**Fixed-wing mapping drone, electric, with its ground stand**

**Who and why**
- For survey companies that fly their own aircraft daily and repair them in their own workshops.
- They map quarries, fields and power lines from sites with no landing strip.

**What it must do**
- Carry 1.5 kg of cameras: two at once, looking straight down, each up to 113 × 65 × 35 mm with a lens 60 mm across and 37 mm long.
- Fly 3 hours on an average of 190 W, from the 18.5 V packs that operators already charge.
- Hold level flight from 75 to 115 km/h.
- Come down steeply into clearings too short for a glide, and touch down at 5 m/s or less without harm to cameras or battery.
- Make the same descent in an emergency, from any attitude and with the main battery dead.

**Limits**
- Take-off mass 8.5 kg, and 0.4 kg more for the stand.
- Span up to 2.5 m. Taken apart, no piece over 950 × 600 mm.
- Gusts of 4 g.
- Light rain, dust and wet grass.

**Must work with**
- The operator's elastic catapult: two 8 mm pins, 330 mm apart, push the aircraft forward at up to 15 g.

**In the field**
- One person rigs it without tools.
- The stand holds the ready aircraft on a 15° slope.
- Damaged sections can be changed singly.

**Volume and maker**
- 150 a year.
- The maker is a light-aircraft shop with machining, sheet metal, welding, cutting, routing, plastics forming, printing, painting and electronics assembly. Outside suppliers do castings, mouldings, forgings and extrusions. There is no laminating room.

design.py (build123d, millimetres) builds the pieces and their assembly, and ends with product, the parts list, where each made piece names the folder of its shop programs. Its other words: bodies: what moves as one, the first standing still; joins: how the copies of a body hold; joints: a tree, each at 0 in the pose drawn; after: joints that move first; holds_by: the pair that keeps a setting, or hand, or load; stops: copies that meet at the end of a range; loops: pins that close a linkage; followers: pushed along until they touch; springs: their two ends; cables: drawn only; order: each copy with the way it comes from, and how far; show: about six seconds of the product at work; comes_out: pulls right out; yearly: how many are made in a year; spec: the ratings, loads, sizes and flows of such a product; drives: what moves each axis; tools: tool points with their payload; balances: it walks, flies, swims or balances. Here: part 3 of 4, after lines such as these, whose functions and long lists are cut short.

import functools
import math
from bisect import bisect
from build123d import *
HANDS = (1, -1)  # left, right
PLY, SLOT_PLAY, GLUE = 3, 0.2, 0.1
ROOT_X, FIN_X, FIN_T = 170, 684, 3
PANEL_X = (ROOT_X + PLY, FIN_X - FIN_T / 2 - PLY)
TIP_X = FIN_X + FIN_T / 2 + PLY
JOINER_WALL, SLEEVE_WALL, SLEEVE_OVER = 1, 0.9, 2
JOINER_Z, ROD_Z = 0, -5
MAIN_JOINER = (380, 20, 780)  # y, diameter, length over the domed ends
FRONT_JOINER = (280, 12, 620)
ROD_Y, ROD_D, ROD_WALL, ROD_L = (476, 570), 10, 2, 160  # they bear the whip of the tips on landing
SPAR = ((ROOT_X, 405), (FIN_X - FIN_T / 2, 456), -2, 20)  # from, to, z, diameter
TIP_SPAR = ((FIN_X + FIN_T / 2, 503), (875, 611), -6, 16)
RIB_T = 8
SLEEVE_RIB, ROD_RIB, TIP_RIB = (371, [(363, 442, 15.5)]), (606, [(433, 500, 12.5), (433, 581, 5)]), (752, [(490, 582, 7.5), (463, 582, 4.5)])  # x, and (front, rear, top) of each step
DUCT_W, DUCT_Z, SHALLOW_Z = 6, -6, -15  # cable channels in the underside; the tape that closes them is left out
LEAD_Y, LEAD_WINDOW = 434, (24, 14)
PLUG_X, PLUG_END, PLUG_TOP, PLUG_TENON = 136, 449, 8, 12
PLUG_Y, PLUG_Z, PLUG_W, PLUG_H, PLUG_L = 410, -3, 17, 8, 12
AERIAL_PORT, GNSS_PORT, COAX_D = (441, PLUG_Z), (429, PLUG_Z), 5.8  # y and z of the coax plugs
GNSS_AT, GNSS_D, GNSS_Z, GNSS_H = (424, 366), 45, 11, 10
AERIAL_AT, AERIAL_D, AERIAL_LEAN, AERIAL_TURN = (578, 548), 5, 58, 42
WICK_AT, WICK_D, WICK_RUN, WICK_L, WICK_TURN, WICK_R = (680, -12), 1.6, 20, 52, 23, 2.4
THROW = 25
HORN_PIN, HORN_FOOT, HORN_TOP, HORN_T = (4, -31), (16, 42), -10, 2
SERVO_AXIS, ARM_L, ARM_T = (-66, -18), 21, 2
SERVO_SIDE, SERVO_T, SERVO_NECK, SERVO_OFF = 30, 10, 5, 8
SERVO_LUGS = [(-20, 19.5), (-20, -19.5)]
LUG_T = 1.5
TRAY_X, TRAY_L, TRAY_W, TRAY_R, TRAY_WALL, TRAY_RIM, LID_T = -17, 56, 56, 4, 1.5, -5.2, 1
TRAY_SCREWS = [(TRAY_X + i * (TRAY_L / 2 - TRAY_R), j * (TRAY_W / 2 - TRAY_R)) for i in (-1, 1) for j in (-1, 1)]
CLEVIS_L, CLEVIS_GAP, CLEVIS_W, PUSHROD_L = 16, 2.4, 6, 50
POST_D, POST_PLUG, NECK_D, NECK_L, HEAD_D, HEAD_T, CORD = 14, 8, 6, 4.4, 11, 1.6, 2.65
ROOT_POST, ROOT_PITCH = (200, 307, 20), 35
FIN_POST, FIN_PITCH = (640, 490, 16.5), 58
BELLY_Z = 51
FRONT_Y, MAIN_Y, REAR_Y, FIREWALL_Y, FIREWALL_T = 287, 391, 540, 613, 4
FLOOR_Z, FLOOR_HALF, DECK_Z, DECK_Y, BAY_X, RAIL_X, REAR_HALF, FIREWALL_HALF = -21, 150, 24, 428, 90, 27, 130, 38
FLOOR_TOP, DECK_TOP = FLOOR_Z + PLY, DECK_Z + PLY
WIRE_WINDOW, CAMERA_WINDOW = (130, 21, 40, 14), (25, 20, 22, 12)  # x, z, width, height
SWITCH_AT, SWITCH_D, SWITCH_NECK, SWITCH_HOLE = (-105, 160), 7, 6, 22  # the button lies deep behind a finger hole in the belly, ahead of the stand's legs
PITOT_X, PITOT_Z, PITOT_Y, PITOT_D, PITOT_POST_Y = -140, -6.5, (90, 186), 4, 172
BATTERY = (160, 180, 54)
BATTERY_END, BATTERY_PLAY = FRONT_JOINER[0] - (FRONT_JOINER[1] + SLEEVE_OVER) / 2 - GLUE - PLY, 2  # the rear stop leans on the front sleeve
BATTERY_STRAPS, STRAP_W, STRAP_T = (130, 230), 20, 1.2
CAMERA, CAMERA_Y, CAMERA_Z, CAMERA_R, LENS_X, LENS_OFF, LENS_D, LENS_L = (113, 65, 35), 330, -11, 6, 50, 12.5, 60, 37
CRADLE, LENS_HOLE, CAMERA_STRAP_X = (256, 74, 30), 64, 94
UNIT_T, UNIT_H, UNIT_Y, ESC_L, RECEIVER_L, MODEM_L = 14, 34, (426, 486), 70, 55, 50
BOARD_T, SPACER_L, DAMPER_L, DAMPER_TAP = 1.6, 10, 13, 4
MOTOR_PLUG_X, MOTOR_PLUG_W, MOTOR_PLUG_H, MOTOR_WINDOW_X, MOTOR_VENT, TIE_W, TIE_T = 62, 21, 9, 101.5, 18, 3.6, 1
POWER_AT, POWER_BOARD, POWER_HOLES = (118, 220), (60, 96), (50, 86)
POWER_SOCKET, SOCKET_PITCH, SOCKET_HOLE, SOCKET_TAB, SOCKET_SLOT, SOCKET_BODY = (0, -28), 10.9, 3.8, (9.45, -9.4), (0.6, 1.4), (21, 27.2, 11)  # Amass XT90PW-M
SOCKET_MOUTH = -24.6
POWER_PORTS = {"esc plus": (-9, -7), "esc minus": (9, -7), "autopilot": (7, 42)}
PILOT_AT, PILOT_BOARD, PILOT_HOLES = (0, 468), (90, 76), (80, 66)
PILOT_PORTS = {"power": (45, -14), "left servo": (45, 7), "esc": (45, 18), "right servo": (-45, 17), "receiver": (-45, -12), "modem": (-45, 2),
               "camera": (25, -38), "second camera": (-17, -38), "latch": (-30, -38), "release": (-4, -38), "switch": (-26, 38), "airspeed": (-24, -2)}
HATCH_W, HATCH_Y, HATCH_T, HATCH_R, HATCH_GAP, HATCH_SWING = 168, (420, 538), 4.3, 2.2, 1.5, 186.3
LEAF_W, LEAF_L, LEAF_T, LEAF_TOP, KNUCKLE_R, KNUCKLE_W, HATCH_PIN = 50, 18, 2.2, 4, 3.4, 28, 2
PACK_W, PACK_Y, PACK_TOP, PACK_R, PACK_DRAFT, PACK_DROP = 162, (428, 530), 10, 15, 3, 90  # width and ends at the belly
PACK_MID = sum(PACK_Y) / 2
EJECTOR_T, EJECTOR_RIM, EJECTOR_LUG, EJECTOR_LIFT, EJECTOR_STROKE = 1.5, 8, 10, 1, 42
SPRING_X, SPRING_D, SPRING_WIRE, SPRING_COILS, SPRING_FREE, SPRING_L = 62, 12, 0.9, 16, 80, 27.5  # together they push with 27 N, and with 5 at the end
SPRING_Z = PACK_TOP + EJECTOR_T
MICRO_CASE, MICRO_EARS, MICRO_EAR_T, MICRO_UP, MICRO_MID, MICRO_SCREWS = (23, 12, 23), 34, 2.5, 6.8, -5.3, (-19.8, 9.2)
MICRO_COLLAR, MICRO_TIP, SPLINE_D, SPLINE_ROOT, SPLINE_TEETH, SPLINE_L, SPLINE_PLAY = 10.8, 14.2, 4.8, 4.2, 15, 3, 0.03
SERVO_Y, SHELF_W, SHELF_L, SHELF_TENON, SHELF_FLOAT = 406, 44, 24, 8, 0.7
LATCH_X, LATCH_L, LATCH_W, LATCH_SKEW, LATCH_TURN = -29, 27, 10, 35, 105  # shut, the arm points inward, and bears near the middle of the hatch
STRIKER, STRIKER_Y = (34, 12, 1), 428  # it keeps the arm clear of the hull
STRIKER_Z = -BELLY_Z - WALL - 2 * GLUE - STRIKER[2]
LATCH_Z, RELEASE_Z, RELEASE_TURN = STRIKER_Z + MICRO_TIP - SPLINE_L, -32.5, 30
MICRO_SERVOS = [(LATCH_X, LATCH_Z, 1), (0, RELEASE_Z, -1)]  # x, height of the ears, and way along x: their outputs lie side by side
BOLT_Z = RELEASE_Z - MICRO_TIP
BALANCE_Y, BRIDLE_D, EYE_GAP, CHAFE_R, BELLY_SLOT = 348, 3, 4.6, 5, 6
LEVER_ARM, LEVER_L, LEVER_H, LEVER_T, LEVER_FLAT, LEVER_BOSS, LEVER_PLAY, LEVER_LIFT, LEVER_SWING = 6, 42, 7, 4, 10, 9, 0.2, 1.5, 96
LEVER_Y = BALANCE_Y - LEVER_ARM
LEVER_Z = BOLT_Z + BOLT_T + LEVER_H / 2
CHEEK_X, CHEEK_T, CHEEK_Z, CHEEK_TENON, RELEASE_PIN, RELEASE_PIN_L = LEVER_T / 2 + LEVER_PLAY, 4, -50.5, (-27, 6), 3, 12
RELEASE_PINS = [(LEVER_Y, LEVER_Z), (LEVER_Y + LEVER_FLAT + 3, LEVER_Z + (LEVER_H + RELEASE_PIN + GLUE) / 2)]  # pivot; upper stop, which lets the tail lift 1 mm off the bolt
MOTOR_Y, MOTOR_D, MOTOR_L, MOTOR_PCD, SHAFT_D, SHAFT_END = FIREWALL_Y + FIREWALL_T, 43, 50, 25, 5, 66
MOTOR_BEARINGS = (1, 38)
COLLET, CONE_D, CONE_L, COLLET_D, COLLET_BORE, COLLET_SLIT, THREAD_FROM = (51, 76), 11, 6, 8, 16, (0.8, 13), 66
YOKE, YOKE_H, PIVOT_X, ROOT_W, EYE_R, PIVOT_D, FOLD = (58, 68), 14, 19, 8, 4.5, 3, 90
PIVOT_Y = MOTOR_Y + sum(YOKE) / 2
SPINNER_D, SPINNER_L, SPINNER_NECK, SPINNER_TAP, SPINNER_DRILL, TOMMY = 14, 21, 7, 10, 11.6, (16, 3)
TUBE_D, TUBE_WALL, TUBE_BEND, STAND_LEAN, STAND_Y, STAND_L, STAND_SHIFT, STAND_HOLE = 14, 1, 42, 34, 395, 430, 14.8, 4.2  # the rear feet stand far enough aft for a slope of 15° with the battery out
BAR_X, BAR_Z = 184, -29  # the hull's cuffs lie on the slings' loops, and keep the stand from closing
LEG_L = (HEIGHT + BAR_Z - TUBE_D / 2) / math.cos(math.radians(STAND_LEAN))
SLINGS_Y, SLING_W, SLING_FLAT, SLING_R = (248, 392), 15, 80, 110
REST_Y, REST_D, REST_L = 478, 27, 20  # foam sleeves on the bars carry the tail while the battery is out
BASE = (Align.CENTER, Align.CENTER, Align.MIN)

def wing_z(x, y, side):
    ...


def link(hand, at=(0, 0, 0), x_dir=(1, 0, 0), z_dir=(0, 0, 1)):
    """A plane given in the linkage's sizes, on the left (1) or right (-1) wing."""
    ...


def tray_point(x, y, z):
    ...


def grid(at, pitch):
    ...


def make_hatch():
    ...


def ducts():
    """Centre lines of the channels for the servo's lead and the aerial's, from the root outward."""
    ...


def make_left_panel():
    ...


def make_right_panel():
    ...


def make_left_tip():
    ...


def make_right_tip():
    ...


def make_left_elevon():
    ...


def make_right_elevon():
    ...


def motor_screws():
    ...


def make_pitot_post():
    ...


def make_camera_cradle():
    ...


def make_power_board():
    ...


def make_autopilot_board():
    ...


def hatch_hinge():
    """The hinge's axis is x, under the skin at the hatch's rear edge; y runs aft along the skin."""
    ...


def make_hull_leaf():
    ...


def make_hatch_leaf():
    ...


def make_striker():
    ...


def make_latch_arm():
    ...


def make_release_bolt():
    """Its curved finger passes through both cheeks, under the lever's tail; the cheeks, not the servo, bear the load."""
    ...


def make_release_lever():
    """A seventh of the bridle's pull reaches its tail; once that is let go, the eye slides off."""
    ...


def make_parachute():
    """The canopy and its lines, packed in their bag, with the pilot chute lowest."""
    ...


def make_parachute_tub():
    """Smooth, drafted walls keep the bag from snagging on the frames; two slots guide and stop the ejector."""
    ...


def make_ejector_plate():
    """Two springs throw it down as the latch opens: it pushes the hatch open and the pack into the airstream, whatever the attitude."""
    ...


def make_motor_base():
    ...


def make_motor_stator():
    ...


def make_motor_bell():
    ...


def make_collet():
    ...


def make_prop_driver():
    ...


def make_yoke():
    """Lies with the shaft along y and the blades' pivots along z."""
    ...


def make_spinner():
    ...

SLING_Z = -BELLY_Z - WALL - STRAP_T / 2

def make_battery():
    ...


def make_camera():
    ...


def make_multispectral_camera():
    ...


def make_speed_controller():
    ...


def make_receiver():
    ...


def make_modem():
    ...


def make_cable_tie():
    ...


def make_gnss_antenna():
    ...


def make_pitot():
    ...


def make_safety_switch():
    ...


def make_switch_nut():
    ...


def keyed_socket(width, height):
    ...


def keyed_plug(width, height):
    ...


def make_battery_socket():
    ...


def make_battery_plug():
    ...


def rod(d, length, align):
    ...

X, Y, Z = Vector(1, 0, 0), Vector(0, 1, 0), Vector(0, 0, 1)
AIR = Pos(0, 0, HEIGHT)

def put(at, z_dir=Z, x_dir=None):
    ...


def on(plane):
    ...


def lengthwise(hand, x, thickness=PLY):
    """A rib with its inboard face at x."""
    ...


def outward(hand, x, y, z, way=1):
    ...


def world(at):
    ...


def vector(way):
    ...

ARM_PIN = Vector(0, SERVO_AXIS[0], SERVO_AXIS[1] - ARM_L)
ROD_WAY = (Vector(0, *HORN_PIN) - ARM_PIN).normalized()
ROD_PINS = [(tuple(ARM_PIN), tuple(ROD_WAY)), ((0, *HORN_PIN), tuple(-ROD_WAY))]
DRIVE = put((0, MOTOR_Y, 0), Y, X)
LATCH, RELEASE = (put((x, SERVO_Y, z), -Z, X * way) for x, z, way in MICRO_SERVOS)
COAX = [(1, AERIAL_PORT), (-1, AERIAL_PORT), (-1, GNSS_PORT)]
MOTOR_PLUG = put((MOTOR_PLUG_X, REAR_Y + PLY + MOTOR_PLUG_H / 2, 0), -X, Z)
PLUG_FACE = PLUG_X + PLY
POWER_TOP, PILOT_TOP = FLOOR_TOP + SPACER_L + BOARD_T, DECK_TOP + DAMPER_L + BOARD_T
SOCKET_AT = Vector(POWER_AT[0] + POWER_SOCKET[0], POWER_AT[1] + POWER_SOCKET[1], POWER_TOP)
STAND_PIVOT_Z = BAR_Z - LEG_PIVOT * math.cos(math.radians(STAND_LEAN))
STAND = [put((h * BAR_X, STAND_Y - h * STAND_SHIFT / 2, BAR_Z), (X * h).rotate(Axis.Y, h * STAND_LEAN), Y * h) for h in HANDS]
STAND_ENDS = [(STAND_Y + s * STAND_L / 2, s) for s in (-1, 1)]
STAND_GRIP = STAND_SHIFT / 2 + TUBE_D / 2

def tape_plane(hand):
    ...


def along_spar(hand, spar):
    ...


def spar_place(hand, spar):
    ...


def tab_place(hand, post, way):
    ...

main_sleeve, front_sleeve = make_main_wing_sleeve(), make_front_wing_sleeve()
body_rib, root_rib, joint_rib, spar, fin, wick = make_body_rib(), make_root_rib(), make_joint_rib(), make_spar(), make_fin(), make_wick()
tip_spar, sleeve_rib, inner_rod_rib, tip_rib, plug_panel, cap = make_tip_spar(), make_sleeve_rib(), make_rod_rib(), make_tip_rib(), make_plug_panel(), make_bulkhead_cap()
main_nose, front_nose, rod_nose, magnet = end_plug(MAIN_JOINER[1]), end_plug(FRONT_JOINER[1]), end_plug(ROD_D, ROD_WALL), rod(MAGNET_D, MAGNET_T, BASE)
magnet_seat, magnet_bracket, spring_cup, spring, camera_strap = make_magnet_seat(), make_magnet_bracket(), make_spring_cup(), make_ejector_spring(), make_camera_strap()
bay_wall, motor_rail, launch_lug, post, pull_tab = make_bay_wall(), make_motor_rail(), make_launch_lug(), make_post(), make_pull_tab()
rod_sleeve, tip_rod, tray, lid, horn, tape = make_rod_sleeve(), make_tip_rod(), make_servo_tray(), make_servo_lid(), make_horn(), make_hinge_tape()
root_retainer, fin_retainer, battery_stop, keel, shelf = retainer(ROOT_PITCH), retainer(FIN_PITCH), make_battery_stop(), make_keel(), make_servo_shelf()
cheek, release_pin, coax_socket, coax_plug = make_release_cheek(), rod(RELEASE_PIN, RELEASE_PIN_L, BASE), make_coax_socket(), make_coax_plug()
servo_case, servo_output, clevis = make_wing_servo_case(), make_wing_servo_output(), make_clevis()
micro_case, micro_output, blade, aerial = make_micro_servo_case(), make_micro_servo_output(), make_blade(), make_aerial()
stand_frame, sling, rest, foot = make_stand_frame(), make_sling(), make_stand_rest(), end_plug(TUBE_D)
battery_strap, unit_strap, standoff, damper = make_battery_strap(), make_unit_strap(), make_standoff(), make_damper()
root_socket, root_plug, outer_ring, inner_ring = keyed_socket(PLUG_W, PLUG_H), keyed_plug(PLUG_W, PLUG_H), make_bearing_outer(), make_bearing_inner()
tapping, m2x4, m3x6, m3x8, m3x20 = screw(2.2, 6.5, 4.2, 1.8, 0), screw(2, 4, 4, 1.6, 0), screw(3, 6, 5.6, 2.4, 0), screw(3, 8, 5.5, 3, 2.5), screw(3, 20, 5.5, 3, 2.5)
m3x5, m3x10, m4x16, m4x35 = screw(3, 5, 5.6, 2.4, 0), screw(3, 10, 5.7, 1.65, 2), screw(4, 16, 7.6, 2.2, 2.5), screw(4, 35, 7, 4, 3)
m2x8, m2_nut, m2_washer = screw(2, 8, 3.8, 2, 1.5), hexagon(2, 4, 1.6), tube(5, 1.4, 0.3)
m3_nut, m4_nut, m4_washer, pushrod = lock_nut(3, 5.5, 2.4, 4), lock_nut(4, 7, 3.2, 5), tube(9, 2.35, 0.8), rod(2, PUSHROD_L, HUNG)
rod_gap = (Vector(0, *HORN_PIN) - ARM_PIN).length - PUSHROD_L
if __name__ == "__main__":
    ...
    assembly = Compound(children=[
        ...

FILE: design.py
        *[lengthwise(h, PLUG_X) * plug_panel for h in HANDS],  # Plug panel
        *[outward(h, PLUG_FACE, PLUG_Y, PLUG_Z) * root_socket for h in HANDS],  # Root socket
        *[outward(h, PLUG_FACE, *at) * coax_socket for h, at in COAX],  # Coax socket
        MOTOR_PLUG * keyed_socket(MOTOR_PLUG_W, MOTOR_PLUG_H),  # Motor socket-1
        MOTOR_PLUG * keyed_plug(MOTOR_PLUG_W, MOTOR_PLUG_H),  # Motor plug-1

        put((MOTOR_PLUG_X + PLUG_L / 2, REAR_Y + (PLY + MOTOR_PLUG_H) / 2, 0), X, Y) * make_cable_tie(),  # Cable tie-1

        put((0, BATTERY_END - BATTERY[1] / 2, FLOOR_TOP)) * make_battery(),  # Battery-1
        *[put((0, y, FLOOR_Z + (BATTERY[2] + PLY) / 2), Y, X) * battery_strap for y in BATTERY_STRAPS],  # Battery strap
        put((0, CAMERA_Y, FLOOR_TOP)) * make_camera_cradle(),  # Camera cradle-1
        put((LENS_X, CAMERA_Y, CAMERA_Z), Z, X) * make_camera(),  # Camera-1
        put((-LENS_X, CAMERA_Y, CAMERA_Z), Z, -X) * make_multispectral_camera(),  # Multispectral camera-1
        *[put((h * CAMERA_STRAP_X, CAMERA_Y, 0), X, Y) * camera_strap for h in HANDS],  # Camera strap
        put((*POWER_AT, POWER_TOP - BOARD_T)) * make_power_board(),  # Power board-1
        put(SOCKET_AT) * make_battery_socket(),  # Battery socket-1
        put(SOCKET_AT + Vector(0, SOCKET_MOUTH, SOCKET_BODY[2] / 2), -Y, X) * make_battery_plug(),  # Battery plug-1
        *[put((*at, FLOOR_TOP)) * standoff for at in grid(POWER_AT, POWER_HOLES)],  # Standoff
        put((*PILOT_AT, PILOT_TOP - BOARD_T)) * make_autopilot_board(),  # Autopilot board-1
        *[put((*at, DECK_TOP)) * damper for at in grid(PILOT_AT, PILOT_HOLES)],  # Damper
        *[put((*at, FLOOR_Z), -Z) * m3x6 for at in grid(POWER_AT, POWER_HOLES)],  # Spacer screw
        *[put((*at, DECK_Z), -Z) * m3x6 for at in grid(PILOT_AT, PILOT_HOLES)],  # Spacer screw
        *[put((*at, POWER_TOP)) * m3x5 for at in grid(POWER_AT, POWER_HOLES)],  # Board screw
        *[put((*at, PILOT_TOP)) * m3x5 for at in grid(PILOT_AT, PILOT_HOLES)],  # Board screw
        put((BAY_X + PLY, UNIT_Y[1], 0), X, Z) * make_speed_controller(),  # Speed controller-1
        put((-BAY_X - PLY, UNIT_Y[0], 0), -X, Z) * make_receiver(),  # Survey receiver-1
        put((-BAY_X - PLY, UNIT_Y[1], 0), -X, Z) * make_modem(),  # Modem-1
        *[put((h * (BAY_X + (UNIT_T + PLY) / 2), y, 0), Y, X) * unit_strap for h, y in ((1, UNIT_Y[1]), (-1, UNIT_Y[0]), (-1, UNIT_Y[1]))],  # Unit strap
        put((PITOT_X, PITOT_POST_Y, PITOT_Z)) * make_pitot_post(),  # Pitot post-1
        put((PITOT_X, PITOT_Y[0], PITOT_Z), Y) * make_pitot(),  # Pitot tube-1
        put((*SWITCH_AT, FLOOR_TOP), -Z) * make_safety_switch(),  # Safety switch-1
        put((*SWITCH_AT, FLOOR_Z), -Z) * make_switch_nut(),  # Switch nut-1

        AIR * make_hatch(),  # Hatch-1
        put((LATCH_X, STRIKER_Y, STRIKER_Z)) * make_striker(),  # Striker-1
        on(hatch_hinge()) * make_hull_leaf(),  # Hull leaf-1
        on(hatch_hinge()) * make_hatch_leaf(),  # Hatch leaf-1
        on(hatch_hinge()) * Rot(0, 90, 0) * Pos(0, 0, -LEAF_W / 2) * rod(HATCH_PIN, LEAF_W, BASE),  # Hatch pin-1
        AIR * make_parachute_tub(),  # Parachute tub-1
        AIR * make_parachute(),  # Parachute-1
        AIR * make_ejector_plate(),  # Ejector plate-1
        *[put((h * SPRING_X, PACK_MID, 0)) * spring_cup for h in HANDS],  # Spring cup
        *[put((h * SPRING_X, PACK_MID, SPRING_Z)) * spring for h in HANDS],  # Ejector spring
        *[place * micro_case for place in (LATCH, RELEASE)],  # Micro servo
        *[place * Rot(0, 0, turn) * micro_output for place, turn in ((LATCH, LATCH_SKEW), (RELEASE, 180))],  # Micro servo output
        *[place * Pos(x, 0, 0) * Rot(180, 0, 0) * m2x8 for place in (LATCH, RELEASE) for x in MICRO_SCREWS],  # Micro servo screw
        *[place * Pos(x, 0, MICRO_EAR_T + PLY) * m2_nut for place in (LATCH, RELEASE) for x in MICRO_SCREWS],  # Micro servo nut
        put((LATCH_X, SERVO_Y, STRIKER_Z - SPLINE_L), Z, X) * Rot(0, 0, -LATCH_SKEW) * make_latch_arm(),  # Latch arm-1
        LATCH * Pos(0, 0, MICRO_TIP) * m2_washer,  # Latch washer-1
        LATCH * Pos(0, 0, MICRO_TIP + 0.3) * m2x4,  # Latch screw-1
        put((0, SERVO_Y, BOLT_Z), Z, X) * make_release_bolt(),  # Release bolt-1
        RELEASE * Pos(0, 0, MICRO_TIP) * m2_washer,  # Release washer-1
        RELEASE * Pos(0, 0, MICRO_TIP + 0.3) * m2x4,  # Release screw-1
        *[lengthwise(h, CHEEK_X, CHEEK_T) * cheek for h in HANDS],  # Release cheek
        outward(1, -LEVER_T / 2, LEVER_Y, LEVER_Z) * make_release_lever(),  # Release lever-1
        *[outward(1, -RELEASE_PIN_L / 2, *at) * release_pin for at in RELEASE_PINS],  # Release pin

        DRIVE * make_motor_base(),  # Motor base-1
        DRIVE * make_motor_stator(),  # Motor stator-1
        DRIVE * make_motor_bell(),  # Motor bell-1
        *[DRIVE * Pos(0, 0, z) * outer_ring for z in MOTOR_BEARINGS],  # Motor bearing outer ring
        *[DRIVE * Pos(0, 0, z) * inner_ring for z in MOTOR_BEARINGS],  # Motor bearing inner ring
        *[put((x, FIREWALL_Y, z), -Y) * m3x8 for x, z in motor_screws()],  # Motor screw
        DRIVE * make_collet(),  # Collet-1
        DRIVE * make_prop_driver(),  # Prop driver-1
        put((0, PIVOT_Y, 0)) * make_yoke(),  # Yoke-1
        DRIVE * Pos(0, 0, YOKE[1]) * make_spinner(),  # Spinner-1
        *[put((h * PIVOT_X, PIVOT_Y, 0), Z * h, X * h) * Rot(0, 0, FOLD) * blade for h in HANDS],  # Blade
        *[put((h * PIVOT_X, PIVOT_Y, h * YOKE_H / 2), Z * h) * m3x20 for h in HANDS],  # Blade bolt
        *[put((h * PIVOT_X, PIVOT_Y, -h * YOKE_H / 2), -Z * h) * m3_nut for h in HANDS],  # Blade nut

        AIR * make_left_panel(),  # Left panel-1
        AIR * make_right_panel(),  # Right panel-1
        AIR * make_left_elevon(),  # Left elevon-1
        AIR * make_right_elevon(),  # Right elevon-1
        AIR * make_left_tip(),  # Left tip-1
        AIR * make_right_tip(),  # Right tip-1
        *[lengthwise(h, ROOT_X) * root_rib for h in HANDS],  # Root rib
        *[lengthwise(h, x) * joint_rib for x in (PANEL_X[1], TIP_X - PLY) for h in HANDS],  # Joint rib
        *[spar_place(h, SPAR) * spar for h in HANDS],  # Spar
        *[spar_place(h, TIP_SPAR) * tip_spar for h in HANDS],  # Tip spar
        *[lengthwise(h, SLEEVE_RIB[0], RIB_T) * sleeve_rib for h in HANDS],  # Sleeve rib
        *[lengthwise(h, ROD_RIB[0], RIB_T) * inner_rod_rib for h in HANDS],  # Rod rib
        *[lengthwise(h, TIP_RIB[0], RIB_T) * tip_rib for h in HANDS],  # Tip rib
        *[outward(h, ROOT_X, MAIN_JOINER[0], JOINER_Z) * main_sleeve for h in HANDS],  # Main wing sleeve
        *[outward(h, ROOT_X, FRONT_JOINER[0], JOINER_Z) * front_sleeve for h in HANDS],  # Front wing sleeve
        *[outward(h, FIN_X + way * FIN_T / 2, y, ROD_Z, way) * rod_sleeve for way in (-1, 1) for h in HANDS for y in ROD_Y],  # Rod sleeve
        *[outward(h, FIN_X - (ROD_L - ROD_D) / 2, y, ROD_Z) * tip_rod for h in HANDS for y in ROD_Y],  # Tip rod
        *[outward(h, FIN_X - (ROD_L - ROD_D) / 2, y, ROD_Z) * rod_nose for h in HANDS for y in ROD_Y],  # Tip rod nose
        *[lengthwise(h, FIN_X - FIN_T / 2, FIN_T) * fin for h in HANDS],  # Fin
        *[put((h * (FIN_X - (FIN_T + WICK_D) / 2), *WICK_AT), Z * h, X * h) * wick for h in HANDS],  # Static wick
        *[outward(h, FIN_X + FIN_T / 2, *WICK_AT) * m3x10 for h in HANDS],  # Wick screw
        *[outward(h, FIN_X - FIN_T / 2 - WICK_D, *WICK_AT, -1) * m3_nut for h in HANDS],  # Wick nut
        *[outward(h, PLUG_FACE, PLUG_Y, PLUG_Z) * root_plug for h in HANDS],  # Root plug
        *[outward(h, PLUG_FACE, *at) * coax_plug for h, at in COAX],  # Coax plug
        *[put((h * x, y, z)) * post for x, y, z in (ROOT_POST, FIN_POST, (FIN_POST[0] + FIN_PITCH, *FIN_POST[1:])) for h in HANDS],  # Post
        *[put((h * x, y, z + NECK_L + HEAD_T)) * tapping for x, y, z in (ROOT_POST, FIN_POST) for h in HANDS],  # Post screw
        *[put((h * ROOT_POST[0], *ROOT_POST[1:]), Z, -X * h) * root_retainer for h in HANDS],  # Root retainer
        *[put((h * FIN_POST[0], *FIN_POST[1:]), Z, X * h) * fin_retainer for h in HANDS],  # Fin retainer
        *[tab_place(h, at, way) * pull_tab for at, way in ((ROOT_POST, 1), (FIN_POST, -1)) for h in HANDS],  # Pull tab
        put((-GNSS_AT[0], GNSS_AT[1], GNSS_Z)) * make_gnss_antenna(),  # Survey antenna-1
        *[put((h * AERIAL_AT[0], AERIAL_AT[1], wing_z(*AERIAL_AT, 1) + 1), Z, (X * h).rotate(Axis.Z, h * AERIAL_TURN)) * aerial for h in HANDS],  # Modem aerial

        *[on(tape_plane(h)) * tape for h in HANDS],  # Hinge tape
        *[on(link(h, (-h * HORN_T / 2, 0, 0), (0, 1, 0), (h, 0, 0))) * horn for h in HANDS],  # Horn
        *[on(link(h, tray_point(0, 0, 0))) * tray for h in HANDS],  # Servo tray
        *[on(link(h, tray_point(0, 0, 0), z_dir=(0, 0, h))) * servo_case for h in HANDS],  # Wing servo
        *[on(link(h, (0, *SERVO_AXIS), (0, 0, -1), (1, 0, 0))) * servo_output for h in HANDS],  # Wing servo output
        *[on(link(h, tray_point(x, y, -LUG_T / 2), z_dir=(0, 0, -1))) * tapping for h in HANDS for x, y in SERVO_LUGS],  # Servo screw
        *[on(link(h, tray_point(0, 0, TRAY_RIM - LID_T * (h > 0)), z_dir=(0, 0, h))) * lid for h in HANDS],  # Servo lid
        *[on(link(h, tray_point(x, y, TRAY_RIM - LID_T), z_dir=(0, 0, -1))) * tapping for h in HANDS for x, y in TRAY_SCREWS],  # Lid screw
        *[on(link(h, tuple(ARM_PIN + ROD_WAY * rod_gap / 2), z_dir=tuple(-ROD_WAY))) * pushrod for h in HANDS],  # Pushrod
        *[on(link(h, pin, way, (1, 0, 0))) * clevis for h in HANDS for pin, way in ROD_PINS],  # Clevis
        *[on(link(h, pin, way, (1, 0, 0))) * Pos(0, 0, CLEVIS_W / 2) * m2x8 for h in HANDS for pin, way in ROD_PINS],  # Clevis screw
        *[on(link(h, pin, way, (1, 0, 0))) * Pos(0, 0, -CLEVIS_W / 2) * Rot(180, 0, 0) * m2_nut for h in HANDS for pin, way in ROD_PINS],  # Clevis nut
        *[on(link(h, tuple(Vector(pin) + Vector(way) * CLEVIS_L), z_dir=way)) * m2_nut for h in HANDS for pin, way in ROD_PINS],  # Pushrod nut

        *[place * stand_frame for place in STAND],  # Stand frame
        *[place * Pos(s * STAND_L / 2, -LEG_L) * Rot(-90, 0, 0) * foot for place in STAND for s in (-1, 1)],  # Stand foot
        *[put((0, y + s * STAND_GRIP, STAND_PIVOT_Z), Y * s) * m4x35 for y, s in STAND_ENDS],  # Stand bolt
        *[put((0, y - 0.4, STAND_PIVOT_Z), Y) * m4_washer for y, s in STAND_ENDS],  # Stand washer
        *[put((0, y - s * STAND_GRIP, STAND_PIVOT_Z), -Y * s) * m4_nut for y, s in STAND_ENDS],  # Stand nut
        *[put((0, y, SLING_Z), -Y, X) * sling for y in SLINGS_Y],  # Sling
        *[put((h * BAR_X, REST_Y, BAR_Z), Y) * rest for h in HANDS],  # Stand rest
    ])


# ---------------------------------------------------------------- the product

ORANGE, WHITE, DARK = "#f23c0c paint", "white paint", "black plastic"
SERVO_CORES, THROTTLE_CORES = ("brown", "red", "orange"), ("black", "white")
MODEM_CORES, RECEIVER_CORES = ("red", "green", "white", "black"), ("red", "green", "white", "yellow", "black")  # 5 V, RX, TX, the receiver's shutter pulse, ground
MOTOR = "brushless outrunner motor 3530, 550 KV, 22 V, 1100 W, shaft 5"
WING_SERVO = "digital wing servo 10 mm, metal gears 250:1, ball bearing, 6 V, 0.75 N m"
MICRO_SERVO = "digital micro servo 23 x 12, metal gears, 6 V, 0.35 N m"


def made(material, finish, *names, **more):
    return {name: {"folder": name.lower().replace(" ", "_"), "material": material, "finish": finish, **more} for name in names}


def unit(name, material, finish, grams, **more):
    return {"bought": name, "material": material, "finish": finish, "grams": grams, **more}


def thread(d, pitch, start, end, male=False):
    return {"male": male, "d": d, "pitch": pitch, "from": list(start), "to": list(end)}


def copies(name, first, last):
    return [f"{name}-{k}" for k in range(first, last + 1)]


def pairs(kind, first, *others):
    return [[first, other, kind] for other in others]


def step(names, way=None, travel=0, **more):
    return {"put": [names] if isinstance(names, str) else names, **({"from": vector(way), "travel": travel} if way is not None else {}), **more}


def group(name, way, travel, *steps):
    return [{"group": name, "steps": list(steps)}, step("@" + name, way, travel)]


def lead(d, finish, *corners, body="airframe"):
    """A cable through its corners, each rounded to four diameters or as far as its legs allow."""
    points = [Vector(c) for c in corners]
    ways = [(b - a).normalized() for a, b in zip(points, points[1:])]
    through = [(points[0], ways[0])]
    for k in range(1, len(points) - 1):
        legs = [(points[j + 1] - points[j]).length * (0.95 if j in (0, len(ways) - 1) else 0.48) for j in (k - 1, k)]
        run = min(max(4 * d * math.tan(math.radians(ways[k - 1].get_angle(ways[k])) / 2), 2 * d), *legs)
        through += [(points[k] - ways[k - 1] * run, ways[k - 1]), (points[k] + ways[k] * run, ways[k])]
    return {"d": d, "finish": finish, "through": [[body, world(p), vector(w)] for p, w in [*through, (points[-1], ways[-1])]]}


def cores(colours, *corners):
    """The thin wires of a lead, side by side."""
    return [lead(1.2, f"{colour} plastic", *(Vector(c) + Vector(0.7, 0.7, 0.7) * (k - (len(colours) - 1) / 2) for c in corners)) for k, colour in enumerate(colours)]


def port(name, *runs):
    """Points straight out of one of the autopilot's sockets."""
    u, v = PILOT_PORTS[name]
    way = X * math.copysign(1, u) if abs(u) == PILOT_BOARD[0] / 2 else Y * math.copysign(1, v)
    return [Vector(PILOT_AT[0] + u, PILOT_AT[1] + v, PILOT_TOP + 2.6) + way * run for run in runs]


def pad(name, up=0):
    return Vector(POWER_AT[0] + POWER_PORTS[name][0], POWER_AT[1] + POWER_PORTS[name][1], POWER_TOP + up)


def in_duct(hand, line):
    return [(hand * x, y, DUCT_Z - 2.5) for x, y in line]


def to_panel(hand, y, *runs):
    """Points in line with a socket of the plug panel: behind its plug (runs over 0) or behind the socket."""
    return [(hand * (PLUG_FACE + run), y, PLUG_Z) for run in runs]


def wing_cables(hand, side):
    servo, aerial = ducts()
    case = link(hand, tray_point(-SERVO_NECK - SERVO_SIDE, 0, 0)).origin
    modem = (-BAY_X - PLY - UNIT_T, UNIT_Y[1] + hand * 17, 0)
    coax = [*to_panel(hand, AERIAL_PORT[0], PLUG_L - 2, 36), *in_duct(hand, aerial[:-1]),
            (hand * AERIAL_AT[0], AERIAL_AT[1], DUCT_Z - 5), (hand * AERIAL_AT[0], AERIAL_AT[1], wing_z(*AERIAL_AT, 1) - 15)]
    inside = [modem, (-119, modem[1], 0)] if hand < 0 else [modem, (-122, modem[1], 4), (-100, 512, 28), (-60, 522, 33), (60, 522, 33), (100, 512, 28), (119, 495, 10), (119, 470, PLUG_Z)]
    return [*cores(SERVO_CORES, *to_panel(hand, PLUG_Y, PLUG_L - 2, 16), (hand * 161, LEAD_Y - 8, PLUG_Z), (hand * 178, LEAD_Y - 7, PLUG_Z), *in_duct(hand, servo[:-1]), case),
            *cores(SERVO_CORES, *to_panel(hand, PLUG_Y, -PLUG_L, -PLUG_L - 10), (hand * 117, 445, 14), (hand * 112, 470, 30), *port(side + " servo", 35, 0)),
            lead(1.8, "copper", *inside, *to_panel(hand, AERIAL_PORT[0], -PLUG_L - 8, -PLUG_L)), lead(1.8, "copper", *coax)]


def wing_joints(hand, side):
    axis = vector(link(hand).x_dir * hand)
    hinge = lambda name, base, at: {"name": f"{side} {name}", "type": "hinge", "on": base, "moves": f"{side} {name}", "at": world(link(hand, at).origin), "axis": axis}
    return [{**hinge("elevon", "airframe", (0, 0, 0)), "range": [-THROW, THROW], "flexes": f"Hinge tape-{HANDS.index(hand) + 1}"},
            hinge("servo arm", "airframe", (0, *SERVO_AXIS)), hinge("pushrod", f"{side} servo arm", tuple(ARM_PIN))]


def coax_copies(half, n):
    return [f"Coax {half}-{k}" for k, (hand, _) in enumerate(COAX, 1) if hand == HANDS[n - 1]]


def wing_joins(n, side):
    core, tip_core, surface = (f"{side.title()} {name}-1" for name in ("panel", "tip", "elevon"))
    return [*pairs("glue", core, *(f"{name}-{n}" for name in ("Root rib", "Sleeve rib", "Rod rib", "Joint rib", "Spar", "Main wing sleeve", "Front wing sleeve", "Servo tray", "Hinge tape", "Modem aerial", "Post")),
                   f"Post-{n + 2}", *copies("Rod sleeve", 2 * n - 1, 2 * n)),
            *pairs("glue", tip_core, f"Joint rib-{n + 2}", f"Tip rib-{n}", f"Tip spar-{n}", f"Post-{n + 4}", *copies("Rod sleeve", 2 * n + 3, 2 * n + 4)),
            *[join for k in (2 * n - 1, 2 * n) for join in ([f"Tip rod-{k}", f"Rod sleeve-{k + 4}", "glue"], [f"Tip rod nose-{k}", f"Tip rod-{k}", "press"])],
            *pairs("glue", f"Root rib-{n}", f"Spar-{n}", f"Main wing sleeve-{n}", f"Front wing sleeve-{n}"), *pairs("glue", f"Sleeve rib-{n}", f"Spar-{n}", f"Main wing sleeve-{n}"),
            *[join for rib in ("Rod rib", "Joint rib") for join in pairs("glue", f"{rib}-{n}", f"Spar-{n}", *copies("Rod sleeve", 2 * n - 1, 2 * n))],
            *[join for rib in (f"Tip rib-{n}", f"Joint rib-{n + 2}") for join in pairs("glue", rib, f"Tip spar-{n}", *copies("Rod sleeve", 2 * n + 3, 2 * n + 4))],
            *[[f"{name} joiner nose-{n}", f"{name} joiner-1", "press"] for name in ("Main", "Front")],
            *pairs("glue", f"Plug panel-{n}", "Hull-1", "Main bulkhead-1", f"Root socket-{n}", *coax_copies("socket", n)),
            [f"Root plug-{n}", f"Root socket-{n}", "press"], *[[*halves, "press"] for halves in zip(coax_copies("plug", n), coax_copies("socket", n))],  # their sprung contacts hold them
            *pairs("glue", f"Magnet seat-{n}", "Cover-1", f"Magnet-{n}"), *pairs("glue", f"Magnet bracket-{n}", f"Body rib-{n}", f"Magnet-{n + 2}"), [f"Magnet-{n}", f"Magnet-{n + 2}", "magnet"],
            [f"Spring cup-{n}", "Deck-1", "glue"], [f"Stand rest-{n}", f"Stand frame-{n}", "press"],
            *pairs("tie", f"Camera strap-{n}", "Camera cradle-1", "Camera floor-1"),
            *pairs("glue", surface, f"Horn-{n}", f"Hinge tape-{n}"),
            *pairs("glue", f"Body rib-{n}", "Hull-1", "Front bulkhead-1", "Main bulkhead-1", "Main body sleeve-1", "Front body sleeve-1", f"Launch lug-{n}"),
            *pairs("glue", f"Bay wall-{n}", "Hull-1", "Main bulkhead-1", "Rear bulkhead-1", "Deck-1", "Parachute tub-1"),
            *pairs("glue", f"Keel-{n}", "Hull-1", "Battery floor-1", "Battery stop-1", "Front bulkhead-1"),
            *pairs("glue", f"Release cheek-{n}", "Front bulkhead-1", "Main bulkhead-1", "Camera floor-1", *copies("Release pin", 1, 2)),
            *pairs("glue", f"Servo shelf-{n}", "Main bulkhead-1", *copies("Micro servo nut", 2 * n - 1, 2 * n)),
            *pairs("glue", f"Motor rail-{n}", "Rear bulkhead-1", "Firewall-1", "Keeper-1"),
            *pairs("snap", f"Root retainer-{n}", f"Post-{n}", f"Launch lug-{n}"), *pairs("snap", f"Fin retainer-{n}", f"Post-{n + 2}", f"Post-{n + 4}"),
            [f"Pull tab-{n}", f"Root retainer-{n}", "sew"], [f"Pull tab-{n + 2}", f"Fin retainer-{n}", "sew"]]  # each tab is turned round its ring and sewn to itself, not to the rubber


def panel_order(hand, n, side):
    out, name, along, rod_way = X * hand, side.title(), link(hand).x_dir, link(hand, x_dir=tuple(ROD_WAY), z_dir=(1, 0, 0)).x_dir
    return [*group(f"{side} wing", out, 230, step(f"{name} panel-1"), step([f"Sleeve rib-{n}", f"Rod rib-{n}"], -Z, 45), step(f"Root rib-{n}", -out, 20), step(f"Joint rib-{n}", out, 20),
                   step(f"Spar-{n}", -along_spar(hand, SPAR), 530), step([f"Main wing sleeve-{n}", f"Front wing sleeve-{n}"], -out, 230), step(copies("Rod sleeve", 2 * n - 1, 2 * n), out, 90),
                   step([f"Post-{n}", f"Post-{n + 2}", f"Modem aerial-{n}"] + ["Survey antenna-1"] * (hand < 0), Z, 30), step([f"Post screw-{n}", f"Post screw-{n + 2}"], Z, 10),
                   step(f"Servo tray-{n}", -Z, 30), step([f"Wing servo-{n}", f"Wing servo output-{n}"], -Z, 30), step(copies("Servo screw", 2 * n - 1, 2 * n), -Z, 25),
                   step(f"Servo lid-{n}", -Z, 25), step(copies("Lid screw", 4 * n - 3, 4 * n), -Z, 15),
                   *group(f"{side} surface", Y, 100, step(f"{name} elevon-1"), step(f"Horn-{n}", -Z, 20)), step(f"Hinge tape-{n}", Z, 10),
                   *group(f"{side} link", -Z, 20, step(f"Pushrod-{n}"),
                          *[step(f"{part}-{2 * n - k}", rod_way * (1 - 2 * k), 12) for part in ("Pushrod nut", "Clevis") for k in (1, 0)]),
                   step(copies("Clevis screw", 2 * n - 1, 2 * n), along, 10), step(copies("Clevis nut", 2 * n - 1, 2 * n), -along, 6)),
            step([f"Root plug-{n}", *coax_copies("plug", n)], out, 10)]


def tip_order(hand, n, side):
    out = X * hand
    return [*group(f"{side} tip", out, 90, step(f"{side.title()} tip-1"), step(f"Tip rib-{n}", -Z, 35), step(f"Joint rib-{n + 2}", -out, 20), step(f"Tip spar-{n}", -along_spar(hand, TIP_SPAR), 240),
                   step(copies("Rod sleeve", 2 * n + 3, 2 * n + 4), -out, 90), step(f"Post-{n + 4}", Z, 20),
                   step(copies("Tip rod", 2 * n - 1, 2 * n), -out, 90), step(copies("Tip rod nose", 2 * n - 1, 2 * n), -out, 15),
                   *group(f"{side} fin", -out, 90, step(f"Fin-{n}"), step(f"Wick screw-{n}", out, 12), step(f"Static wick-{n}", -out, 10), step(f"Wick nut-{n}", -out, 10))),
            *[move for name, tab in (("Root", n), ("Fin", n + 2))
              for move in group(f"{side} {name.lower()} retainer", Z, 20, step(f"{name} retainer-{n}"), step(f"Pull tab-{tab}", in_place="threaded"))]]


WINGS = ((1, 1, "left"), (-1, 2, "right"))
MOTOR_COPIES = ["Motor base-1", "Motor stator-1", "Motor bell-1", *copies("Motor bearing outer ring", 1, 2), *copies("Motor bearing inner ring", 1, 2)]
ESC_X, ESC_Y = BAY_X + PLY + UNIT_T / 2, (UNIT_Y[1] - ESC_L / 2, UNIT_Y[1] + ESC_L / 2)
WIRE_Z, MOTOR_PLUG_Y = WIRE_WINDOW[1], REAR_Y + PLY + MOTOR_PLUG_H / 2

product = {
    "name": "Flying-wing mapping drone",
    "yearly": 150,
    "pieces": {
        **made("PC", ORANGE, "Cover"),
        **made("ABS", ORANGE, "Hull", "Hatch"),
        **made("foam", WHITE, "Left panel", "Right panel", "Left tip", "Right tip", "Left elevon", "Right elevon"),
        **made("foam", "dark grey plastic", "Camera cradle", "Landing pad"),
        **made("plywood", "plywood", "Front bulkhead", "Main bulkhead", "Rear bulkhead", "Battery stop", "Battery floor", "Camera floor", "Servo shelf", "Deck",
               "Body rib", "Bay wall", "Motor rail", "Keel", "Keeper", "Bulkhead cap", "Plug panel", "Root rib", "Sleeve rib", "Rod rib", "Tip rib"),
        **made("plywood", WHITE, "Joint rib"),
        **made("phenolic laminate", "#b9b06a plastic", "Firewall", "Horn"),
        **made("PP", "white plastic", "Fin"),
        **made("ABS", "white plastic", "Servo lid", "Striker"),
        **made("aluminium 7075-T6", "black anodised", "Main joiner", "Front joiner", "Tip rod", "Main body sleeve", "Front body sleeve", "Main wing sleeve", "Front wing sleeve", "Rod sleeve",
               "Spar", "Tip spar", "Launch lug", "Latch arm", "Release bolt", "Release lever", "Release cheek", "Yoke", "Prop driver"),
        **made("aluminium 7075-T6", "black anodised", "Collet", threads=[thread(COLLET_D, 1, (0, 0, THREAD_FROM), (0, 0, COLLET[1]), True)]),
        **made("aluminium 7075-T6", "black anodised", "Spinner", threads=[thread(COLLET_D, 1, (0, 0, 0), (0, 0, SPINNER_TAP))]),
        **made("aluminium 6061-T4", "aluminium", "Stand frame"),
        **made("stainless steel 304", "stainless steel", "Static wick", "Ejector spring"),
        **made("PA12", DARK, "Post", "Front catch", "Rear catch", "Nose lip", "Magnet seat", "Magnet bracket", "Pitot post", "Hull leaf", "Hatch leaf"),
        **made("PA12", "white plastic", "Servo tray", "Parachute tub", "Ejector plate", "Spring cup"),
        **made("fabric", "grey plastic", "Pull tab"),
        **made("fabric", DARK, "Sling"),
        **made("fabric", WHITE, "Hinge tape", flexible=True),
        **made("FR4", "green plastic", "Power board", "Autopilot board"),
        "Motor base": unit(MOTOR, "aluminium 7075", "black anodised", 26, threads=[thread(3, 0.5, (x, y, 0), (x, y, 5)) for x, y in motor_screws()]),
        "Motor stator": unit(MOTOR, "copper on silicon steel", "copper", 115),
        "Motor bell": unit(MOTOR, "aluminium and steel", "black anodised", 85),
        "Motor bearing outer ring": unit(MOTOR, "bearing steel", "steel", 1.7),
        "Motor bearing inner ring": unit(MOTOR, "bearing steel", "steel", 0.7),
        "Blade": unit("folding propeller blade 14.5 x 9, carbon, root 8, bore 3", "carbon composite", DARK, 13),
        "Wing servo": unit(WING_SERVO, "aluminium", "black anodised", 25),
        "Wing servo output": unit(WING_SERVO, "steel and aluminium", "aluminium", 3),
        "Micro servo": unit(MICRO_SERVO, "pa6, glass-filled", DARK, 19),
        "Micro servo output": unit(MICRO_SERVO, "brass", "brass", 0.7, threads=[thread(2, 0.4, (0, 0, MICRO_TIP), (0, 0, MICRO_TIP - 5))]),
        "Clevis": unit("clevis M2 with tapped cheek", "steel", "steel", 1.6, threads=[thread(2, 0.4, (CLEVIS_L, 0, 0), (CLEVIS_L - 8.5, 0, 0)), thread(2, 0.4, (0, 0, -CLEVIS_GAP / 2), (0, 0, -CLEVIS_W / 2))]),
        "Battery": unit("lithium polymer battery 5S, 18.5 V, 32 Ah, with protection board and thermistor", "lithium polymer", "#27418c plastic", 3100),
        "Battery socket": unit("XT90PW-M right-angle board socket, 90 A", "pa6 and brass", "yellow plastic", 9),
        "Battery plug": unit("XT90 anti-spark plug, 90 A", "pa6 and brass", "yellow plastic", 9),
        "Root socket": unit("keyed 6-pin wing socket, 5 A", "pa6 and brass", "green plastic", 2),
        "Root plug": unit("keyed 6-pin wing plug, 5 A", "pa6 and brass", "green plastic", 2),
        "Coax socket": unit("MCX coax socket, 50 ohm", "brass", "brass", 1.5),

        "Coax plug": unit("MCX coax plug, 50 ohm", "brass", "brass", 1.5),
        "Motor socket": unit("MR60 three-pole socket, 60 A", "pa6 and brass", "yellow plastic", 5),
        "Motor plug": unit("MR60 three-pole plug, 60 A", "pa6 and brass", "yellow plastic", 5),
        "Speed controller": unit("brushless speed controller 70 A, 6S, with brake, heat sink and current limit, set to 50 A", "aluminium", "aluminium", 70),
        "Survey receiver": unit("two-band GNSS survey receiver, 5 V 1.5 W, with event input", "aluminium", "grey anodised", 40),
        "Modem": unit("radio modem 868 MHz, 5 V 1 W, two aerial ports", "aluminium", "grey anodised", 25),
        "Survey antenna": unit("two-band GNSS patch antenna 45", "ceramic in abs", "dark grey plastic", 35),
        "Modem aerial": unit("whip aerial 868 MHz", "steel", "grey plastic", 3),
        "Camera": unit("full-frame camera 42 MP, 35 mm lens, 8 V", "magnesium and glass", DARK, 507),
        "Multispectral camera": unit("five-band multispectral camera, 8 V", "aluminium and glass", "dark grey plastic", 350),
        "Pitot tube": unit("pitot tube 4 x 96", "aluminium", "aluminium", 3),
        "Safety switch": unit("two-pole latching panel push button M7 with 5 V lamp, 24 V 1 A", "abs and brass", DARK, 4, threads=[thread(SWITCH_D, 0.75, (0, 0, 0), (0, 0, SWITCH_NECK), True)]),
        "Switch nut": unit("panel nut M7 x 0.75", "brass", "nickel", 0.8, threads=[thread(SWITCH_D, 0.75, (0, 0, 0), (0, 0, 2))]),
        "Parachute": unit("parachute 2.2 m with pulled-down apex, ripstop nylon, in a deployment bag with pilot chute, and a sheathed 3 mm UHMWPE bridle", "fabric", "#f2c21a plastic", 320),
        "Root retainer": unit("rubber ring 20 x 2.65, ISO 3601, EPDM", "rubber EPDM", "black rubber", 0.5),
        "Fin retainer": unit("rubber ring 30 x 2.65, ISO 3601, EPDM", "rubber EPDM", "black rubber", 0.7),
        "Battery strap": unit("hook-and-loop strap 20 x 600", "fabric", DARK, 8),
        "Camera strap": unit("hook-and-loop strap 20 x 350", "fabric", DARK, 5),
        "Unit strap": unit("hook-and-loop strap 20 x 130", "fabric", DARK, 2),
        "Standoff": unit("brass spacer M3 x 10, tapped through, 5.5 across flats", "brass", "brass", 1.6, threads=[thread(3, 0.5, (0, 0, 0), (0, 0, SPACER_L))]),
        "Damper": unit("rubber buffer mount 8 x 13 M3, two tapped holes", "rubber NR on steel", "black rubber", 1.5,
                       threads=[thread(3, 0.5, (0, 0, 0), (0, 0, DAMPER_TAP)), thread(3, 0.5, (0, 0, DAMPER_L), (0, 0, DAMPER_L - DAMPER_TAP))]),
        "Cable tie": unit("cable tie 3.6 x 100", "pa66", DARK, 0.4),
        "Stand rest": unit("foam rubber sleeve for tube 14, 27 x 20", "foam rubber EPDM", "black rubber", 1.5),
        **{name: unit(f"ribbed tube end plug, domed, for round tube {d} x {wall}", "LDPE", "grey plastic", grams)
           for name, d, wall, grams in (("Stand foot", TUBE_D, TUBE_WALL, 1.5), ("Main joiner nose", MAIN_JOINER[1], JOINER_WALL, 3),
                                        ("Front joiner nose", FRONT_JOINER[1], JOINER_WALL, 1), ("Tip rod nose", ROD_D, ROD_WALL, 0.5))},
        # Screws in metal that have no lock nut go in with thread-locker
        **{name: {"bought": size} for size, names in {
            "TAPPING 2.2x6.5": ("Servo screw", "Lid screw", "Post screw"), "ISO4762 M2x8": ("Micro servo screw", "Clevis screw"), "ISO4032 M2": ("Micro servo nut", "Pushrod nut", "Clevis nut"),
            "MAGNET 12x3": ("Magnet",), "ISO2338 3x12": ("Release pin",), "ISO7045 M3x5": ("Board screw",), "ISO7045 M2x4": ("Release screw", "Latch screw"),
            "ISO7089 M2": ("Release washer", "Latch washer"), "ROD M2x50": ("Pushrod",), "ISO2338 2x50": ("Hatch pin",), "ISO7045 M3x6": ("Spacer screw",), "ISO4762 M3x8": ("Motor screw",),
            "ISO4762 M3x20": ("Blade bolt",), "ISO7380 M3x10": ("Wick screw",), "ISO10511 M3": ("Blade nut", "Wick nut"), "ISO7380 M4x16": ("Lug screw",), "ISO4762 M4x35": ("Stand bolt",),
            "ISO7089 M4": ("Stand washer",), "ISO10511 M4": ("Lug nut", "Stand nut")}.items() for name in names},
    },
    "bodies": {
        "airframe": ["Hull-1"],  # with the stand, which folds about its two bolts only once the aircraft is lifted off
        "propeller": ["Motor bell-1", *copies("Motor bearing inner ring", 1, 2), "Collet-1", "Prop driver-1", "Yoke-1", "Spinner-1", *copies("Blade bolt", 1, 2), *copies("Blade nut", 1, 2)],
        "first blade": ["Blade-1"],
        "second blade": ["Blade-2"],
        **{f"{side} elevon": [f"{side.title()} elevon-1", f"Horn-{n}"] for _, n, side in WINGS},
        **{f"{side} servo arm": [f"Wing servo output-{n}"] for _, n, side in WINGS},
        **{f"{side} pushrod": [f"Pushrod-{n}", *copies("Clevis", 2 * n - 1, 2 * n), *(copy for name in ("Clevis screw", "Clevis nut", "Pushrod nut") for copy in copies(name, 2 * n - 1, 2 * n))] for _, n, side in WINGS},
        "latch": ["Micro servo output-1", "Latch arm-1", "Latch washer-1", "Latch screw-1"],
        "release": ["Micro servo output-2", "Release bolt-1", "Release washer-1", "Release screw-1"],
        "lever": ["Release lever-1"],
        "hatch": ["Hatch-1", "Hatch leaf-1", "Striker-1"],
        "parachute": ["Parachute-1"],
        "ejector": ["Ejector plate-1"],
    },
    "joins": [
        *[join for _, n, side in WINGS for join in wing_joins(n, side)],
        *pairs("glue", "Hull-1", "Front bulkhead-1", "Main bulkhead-1", "Rear bulkhead-1", "Firewall-1", "Battery floor-1", "Hull leaf-1", "Nose lip-1"),
        *pairs("glue", "Battery floor-1", "Front bulkhead-1", *copies("Battery stop", 1, 2), "Pitot post-1", "Nose lip-1"),
        ["Bulkhead cap-1", "Front bulkhead-1", "glue"], ["Bulkhead cap-2", "Main bulkhead-1", "glue"],
        *pairs("glue", "Camera floor-1", "Front bulkhead-1", "Main bulkhead-1", "Camera cradle-1"),
        *pairs("glue", "Cover-1", "Front catch-1", "Rear catch-1", "Landing pad-1"),
        ["Front catch-1", "Battery floor-1", "snap"], ["Rear catch-1", "Keeper-1", "snap"],
        ["Battery stop-2", "Front body sleeve-1", "glue"], ["Pitot tube-1", "Pitot post-1", "glue"], ["Survey antenna-1", "Right panel-1", "glue"],
        *[join for strap_copy in copies("Battery strap", 1, 2) for join in pairs("tie", strap_copy, "Battery-1", "Battery floor-1")],
        *pairs("tie", "Unit strap-1", "Speed controller-1", "Bay wall-1"), *pairs("tie", "Unit strap-2", "Survey receiver-1", "Bay wall-2"), *pairs("tie", "Unit strap-3", "Modem-1", "Bay wall-2"),
        ["Battery socket-1", "Power board-1", "solder"], *pairs("tie", "Cable tie-1", "Motor socket-1", "Rear bulkhead-1"),
        ["Battery plug-1", "Battery socket-1", "press"], ["Motor plug-1", "Motor socket-1", "press"],  # their sprung contacts hold them
        *pairs("glue", "Hatch-1", "Hatch leaf-1", "Striker-1"), ["Hatch pin-1", "Hull leaf-1", "glue"],
        ["Collet-1", "Motor bell-1", "clamp"],  # the spinner draws the slit cone into the driver; no screw crosses the slit
        *[[f"Stand foot-{k}", f"Stand frame-{(k + 1) // 2}", "press"] for k in range(1, 5)],
        *pairs("rests", "Hull-1", *copies("Sling", 1, 2), *copies("Stand rest", 1, 2)),
    ],
    "joints": [
        {"name": "propeller", "type": "hinge", "on": "airframe", "moves": "propeller", "at": world((0, MOTOR_Y + MOTOR_L / 2, 0)), "axis": [0, 1, 0]},
        *[{"name": name, "type": "hinge", "on": "propeller", "moves": name, "at": world((h * PIVOT_X, PIVOT_Y, 0)), "axis": [0, 0, -h], "range": [0, FOLD], "holds_by": "load"}
          for h, name in zip(HANDS, ("first blade", "second blade"))],
        *[joint for hand, _, side in WINGS for joint in wing_joints(hand, side)],
        {"name": "latch", "type": "hinge", "on": "airframe", "moves": "latch", "at": world((LATCH_X, SERVO_Y, LATCH_Z - MICRO_COLLAR)), "axis": [0, 0, 1], "range": [0, LATCH_TURN]},
        {"name": "release", "type": "hinge", "on": "airframe", "moves": "release", "at": world((0, SERVO_Y, RELEASE_Z - MICRO_COLLAR)), "axis": [0, 0, 1], "range": [0, RELEASE_TURN]},
        {"name": "lever", "type": "hinge", "on": "airframe", "moves": "lever", "at": world((0, LEVER_Y, LEVER_Z)), "axis": [-1, 0, 0], "range": [-LEVER_LIFT, LEVER_SWING],
         "after": {"release": RELEASE_TURN}, "holds_by": ["Release bolt-1", "Release lever-1"]},
        {"name": "hatch", "type": "hinge", "on": "airframe", "moves": "hatch", "at": world(hatch_hinge().origin), "axis": [1, 0, 0], "range": [0, HATCH_SWING],
         "after": {"latch": LATCH_TURN}, "holds_by": ["Latch arm-1", "Striker-1"]},  # unlatched, it swings freely, and the air lays it back along the tail
        {"name": "parachute", "type": "slide", "on": "airframe", "moves": "parachute", "at": world((0, PACK_MID, 0)), "axis": [0, 0, -1], "range": [0, PACK_DROP],
         "after": {"latch": LATCH_TURN, "hatch": 90}, "comes_out": True, "holds_by": ["Hatch-1", "Parachute-1"]},
        {"name": "ejector", "type": "slide", "on": "airframe", "moves": "ejector", "at": world((0, PACK_MID, PACK_TOP)), "axis": [0, 0, -1], "range": [-EJECTOR_LIFT, EJECTOR_STROKE]},
    ],
    "followers": [{"joint": "ejector", "between": ["Ejector plate-1", "Parachute-1"], "toward": 1}],
    "springs": [{"copy": f"Ejector spring-{n}", "from": ["ejector", world((h * SPRING_X, PACK_MID, SPRING_Z))], "to": ["airframe", world((h * SPRING_X, PACK_MID, SPRING_Z + SPRING_L))]} for h, n, _ in WINGS],
    "stops": [*[{"joint": name, "at": at, "between": [f"Blade-{n}", "Yoke-1"]} for n, name in ((1, "first blade"), (2, "second blade")) for at in (0, FOLD)],
              {"joint": "hatch", "at": HATCH_SWING, "between": ["Hatch-1", "Hull-1"]},
              {"joint": "ejector", "at": -EJECTOR_LIFT, "between": ["Ejector plate-1", "Spring cup-1"]}, {"joint": "ejector", "at": EJECTOR_STROKE, "between": ["Ejector plate-1", "Parachute tub-1"]},
              {"joint": "lever", "at": -LEVER_LIFT, "between": ["Release lever-1", "Release pin-2"]}, {"joint": "lever", "at": LEVER_SWING, "between": ["Release lever-1", "Hull-1"]}],
    "loops": [{"between": [f"{side} pushrod", f"{side} elevon"], "at": world(link(hand, (0, *HORN_PIN)).origin), "axis": vector(link(hand).x_dir * hand)} for hand, _, side in WINGS],
    "drives": [
        {"joint": "propeller", "by": ["Motor stator-1", "Motor bell-1"], "rated": 0.6, "peak": 1.0, "speed": 57000},
        *[{"joint": f"{side} elevon", "by": [f"Wing servo-{n}", f"Wing servo output-{n}"], "rated": 0.5, "peak": 1.1, "speed": 270} for _, n, side in WINGS],
        *[{"joint": name, "by": [f"Micro servo-{n}", f"Micro servo output-{n}"], "rated": 0.12, "peak": 0.35, "speed": 600} for n, name in ((1, "latch"), (2, "release"))],
    ],
    "tools": [{"on": "Camera floor-1", "at": world((0, CAMERA_Y, CAMERA_Z)), "payload_kg": 1.5}],
    "balances": True,
    # Rails. 18.5 V, 60 A peak: protected battery, anti-spark plug, power board (shunt), 12 AWG pair, speed controller (limited to 50 A), three-pole plug, motor (sensorless, braked by the controller).
    # Each of the power board's three converters has its own fuse. A latching ten-pole lead, 5 A a contact, takes them to the autopilot, with two contacts for 6 V and four for ground.
    # 6 V, 5 A: through a plane of the autopilot to both wing servos (by the root plugs), and through a diode to the rescue rail.
    # Rescue rail: latch servo, release servo and the processor. A supercapacitor of 1.7 F keeps it up if the battery or a converter fails, and the processor then opens the hatch.
    # 5 V, 2 A: the processor's regulator, survey receiver, modem. 8 V, 2 A: both cameras, with trigger and shutter pulse.
    # Inputs of the autopilot: battery volts and amps, supercapacitor volts, the pitot's hose, the safety switch. The switch gates the throttle signal, so that it stops the motor, and is lit when armed.
    # Before launch, the processor locks the motor and keeps the switch's lamp dark until the supercapacitor is charged.
    # The elevon, latch and release sockets have four poles at 2.5 mm, unlike all others; each lacks a different pin, and its plug's hole there is stopped.
    # Coax, with a plug in each plug panel: survey antenna to the receiver, both whip aerials to the modem. The leads are tied to the frames; the ties are left out
    "cables": [
        *[lead(4.5, colour, (BATTERY[0] / 2, y, 2), (SOCKET_AT.X + dx, y, 0), SOCKET_AT + Vector(dx, SOCKET_MOUTH - 16, SOCKET_BODY[2] / 2)) for colour, dx, y in (("red rubber", -5.5, 134), ("black rubber", 5.5, 128))],
        *[lead(4.5, colour, pad(name), pad(name, WIRE_Z - POWER_TOP), (x, 244, WIRE_Z), (x, 400, WIRE_Z), (ESC_X, 428, z), (ESC_X, ESC_Y[0], z))
          for colour, name, x, z in (("red rubber", "esc plus", 135, 10), ("black rubber", "esc minus", 140.5, -8))],
        *[cable for colour, z in (("red rubber", 4.6), ("yellow rubber", 0), ("blue rubber", -4.6)) for cable in (
            lead(4.5, colour, (ESC_X + 3, ESC_Y[1], z), (ESC_X + 3, MOTOR_PLUG_Y + 1, z), *[(MOTOR_PLUG_X + PLUG_L + run, MOTOR_PLUG_Y, z) for run in (4, 0)]),
            lead(4.5, colour, (MOTOR_PLUG_X - PLUG_L + 2, MOTOR_PLUG_Y, z), (37, MOTOR_PLUG_Y, z), (36, 570, z), (MOTOR_VENT, 592, z), (MOTOR_VENT, MOTOR_Y + 6, z)))],
        lead(6.5, "grey rubber", pad("autopilot", 14), pad("autopilot", WIRE_Z - POWER_TOP), (125, 396, WIRE_Z), (110, 436, 39), *[point + Z * 1.2 for point in port("power", 45, 0)]),
        *cores(THROTTLE_CORES, (ESC_X, ESC_Y[0], 15), (ESC_X, ESC_Y[0] - 10, 17), (ESC_X, ESC_Y[0] - 10, 27), (ESC_X, 470, 28), (92, 486, 40), *port("esc", 30, 0)),
        *[cable for hand, _, side in WINGS for cable in wing_cables(hand, side)],
        *[lead(2.5, "black rubber", *port(name, 0, 14), (h * CAMERA_WINDOW[0], 406, CAMERA_WINDOW[1]), (h * CAMERA_WINDOW[0], CAMERA_Y + CAMERA[1] / 2, CAMERA_WINDOW[1]))
          for h, name in zip(HANDS, ("camera", "second camera"))],
        *[core for name, (x, z, way) in zip(("latch", "release"), MICRO_SERVOS)
          for core in cores(SERVO_CORES, *port(name, 0, 14), (x + way * MICRO_MID, SERVO_Y, 15), (x + way * MICRO_MID, SERVO_Y, z + MICRO_CASE[2] - MICRO_UP))],
        *cores(RECEIVER_CORES, *port("receiver", 0, 30), (-ESC_X, UNIT_Y[0] + 20, 36), (-ESC_X, UNIT_Y[0] + 20, UNIT_H / 2)),
        *cores(MODEM_CORES, *port("modem", 0, 30), (-ESC_X, UNIT_Y[1] - 18, 33), (-ESC_X, UNIT_Y[1] - 18, UNIT_H / 2)),
        lead(3, "black rubber", (*SWITCH_AT, FLOOR_TOP + 14), (*SWITCH_AT, WIRE_Z), (-126, 260, WIRE_Z), (-126, 470, WIRE_Z - 2), (-112, 495, 25), (-75, 512, 36), *port("switch", 12, 0)),
        lead(1.8, "copper", (-ESC_X - UNIT_T / 2, UNIT_Y[0] + 15, PLUG_Z), (-113, UNIT_Y[0] + 15, PLUG_Z), *to_panel(-1, GNSS_PORT[0], -PLUG_L - 8, -PLUG_L)),
        lead(1.8, "copper", *to_panel(-1, GNSS_PORT[0], PLUG_L - 2, 18), (-166, LEAD_Y - 1, PLUG_Z - 3), (-178, LEAD_Y - 1, PLUG_Z - 4), *[(-x, y, DUCT_Z - 6) for x, y in ducts()[0][:2]],
             *[(-x, y, SHALLOW_Z - 1.5) for x, y in (ducts()[0][2], GNSS_AT)], (-GNSS_AT[0], GNSS_AT[1], GNSS_Z)),
        lead(3.5, "clear", (PITOT_X, PITOT_Y[1], PITOT_Z), (PITOT_X, 215, PITOT_Z), (-142, 268, WIRE_Z + 2), (-142, 400, WIRE_Z + 2), (-60, 452, 57),
             (PILOT_PORTS["airspeed"][0], PILOT_AT[1] + PILOT_PORTS["airspeed"][1], 60), (PILOT_PORTS["airspeed"][0], PILOT_AT[1] + PILOT_PORTS["airspeed"][1], PILOT_TOP + 6)),
        lead(BRIDLE_D, "white plastic", *[(h * (LEVER_T + BRIDLE_D) / 2, BALANCE_Y, LEVER_Z + k * (LEVER_H + BRIDLE_D) / 2) for h, k in ((0, -1.9), (1, -1), (1, 1), (-1, 1), (-1, -1), (0, -1.9))]),
        {"d": BRIDLE_D, "finish": "white plastic", "through": [*[["airframe", world((0, y, 0.5 - BELLY_Z)), [0, 1, 0]] for y in (BALANCE_Y, SERVO_Y + 3)],
                                                               ["airframe", world((0, HATCH_Y[0], 5 - BELLY_Z)), [0, 1, 0]], ["parachute", world((0, PACK_Y[0], 5 - BELLY_Z)), [0, 1, 0]]]},
    ],
    "order": [
        step("Stand frame-1"), step("Stand rest-1", along="Stand frame-1"), step(copies("Stand washer", 1, 2), Y, 5),
        *group("second frame", -X, 40, step("Stand frame-2"), step("Stand rest-2", along="Stand frame-2")),
        *[move for k, (_, s) in enumerate(STAND_ENDS, 1) for move in (step(f"Stand bolt-{k}", Y * s, 40), step(f"Stand nut-{k}", -Y * s, 10))],
        *[step(copies("Stand foot", 2 * n - 1, 2 * n), (-Z).rotate(Axis.Y, h * STAND_LEAN), 15) for h, n, _ in WINGS],
        step(copies("Sling", 1, 2), in_place="wound"),
        *group("body", Z, 100, step("Hull-1"),
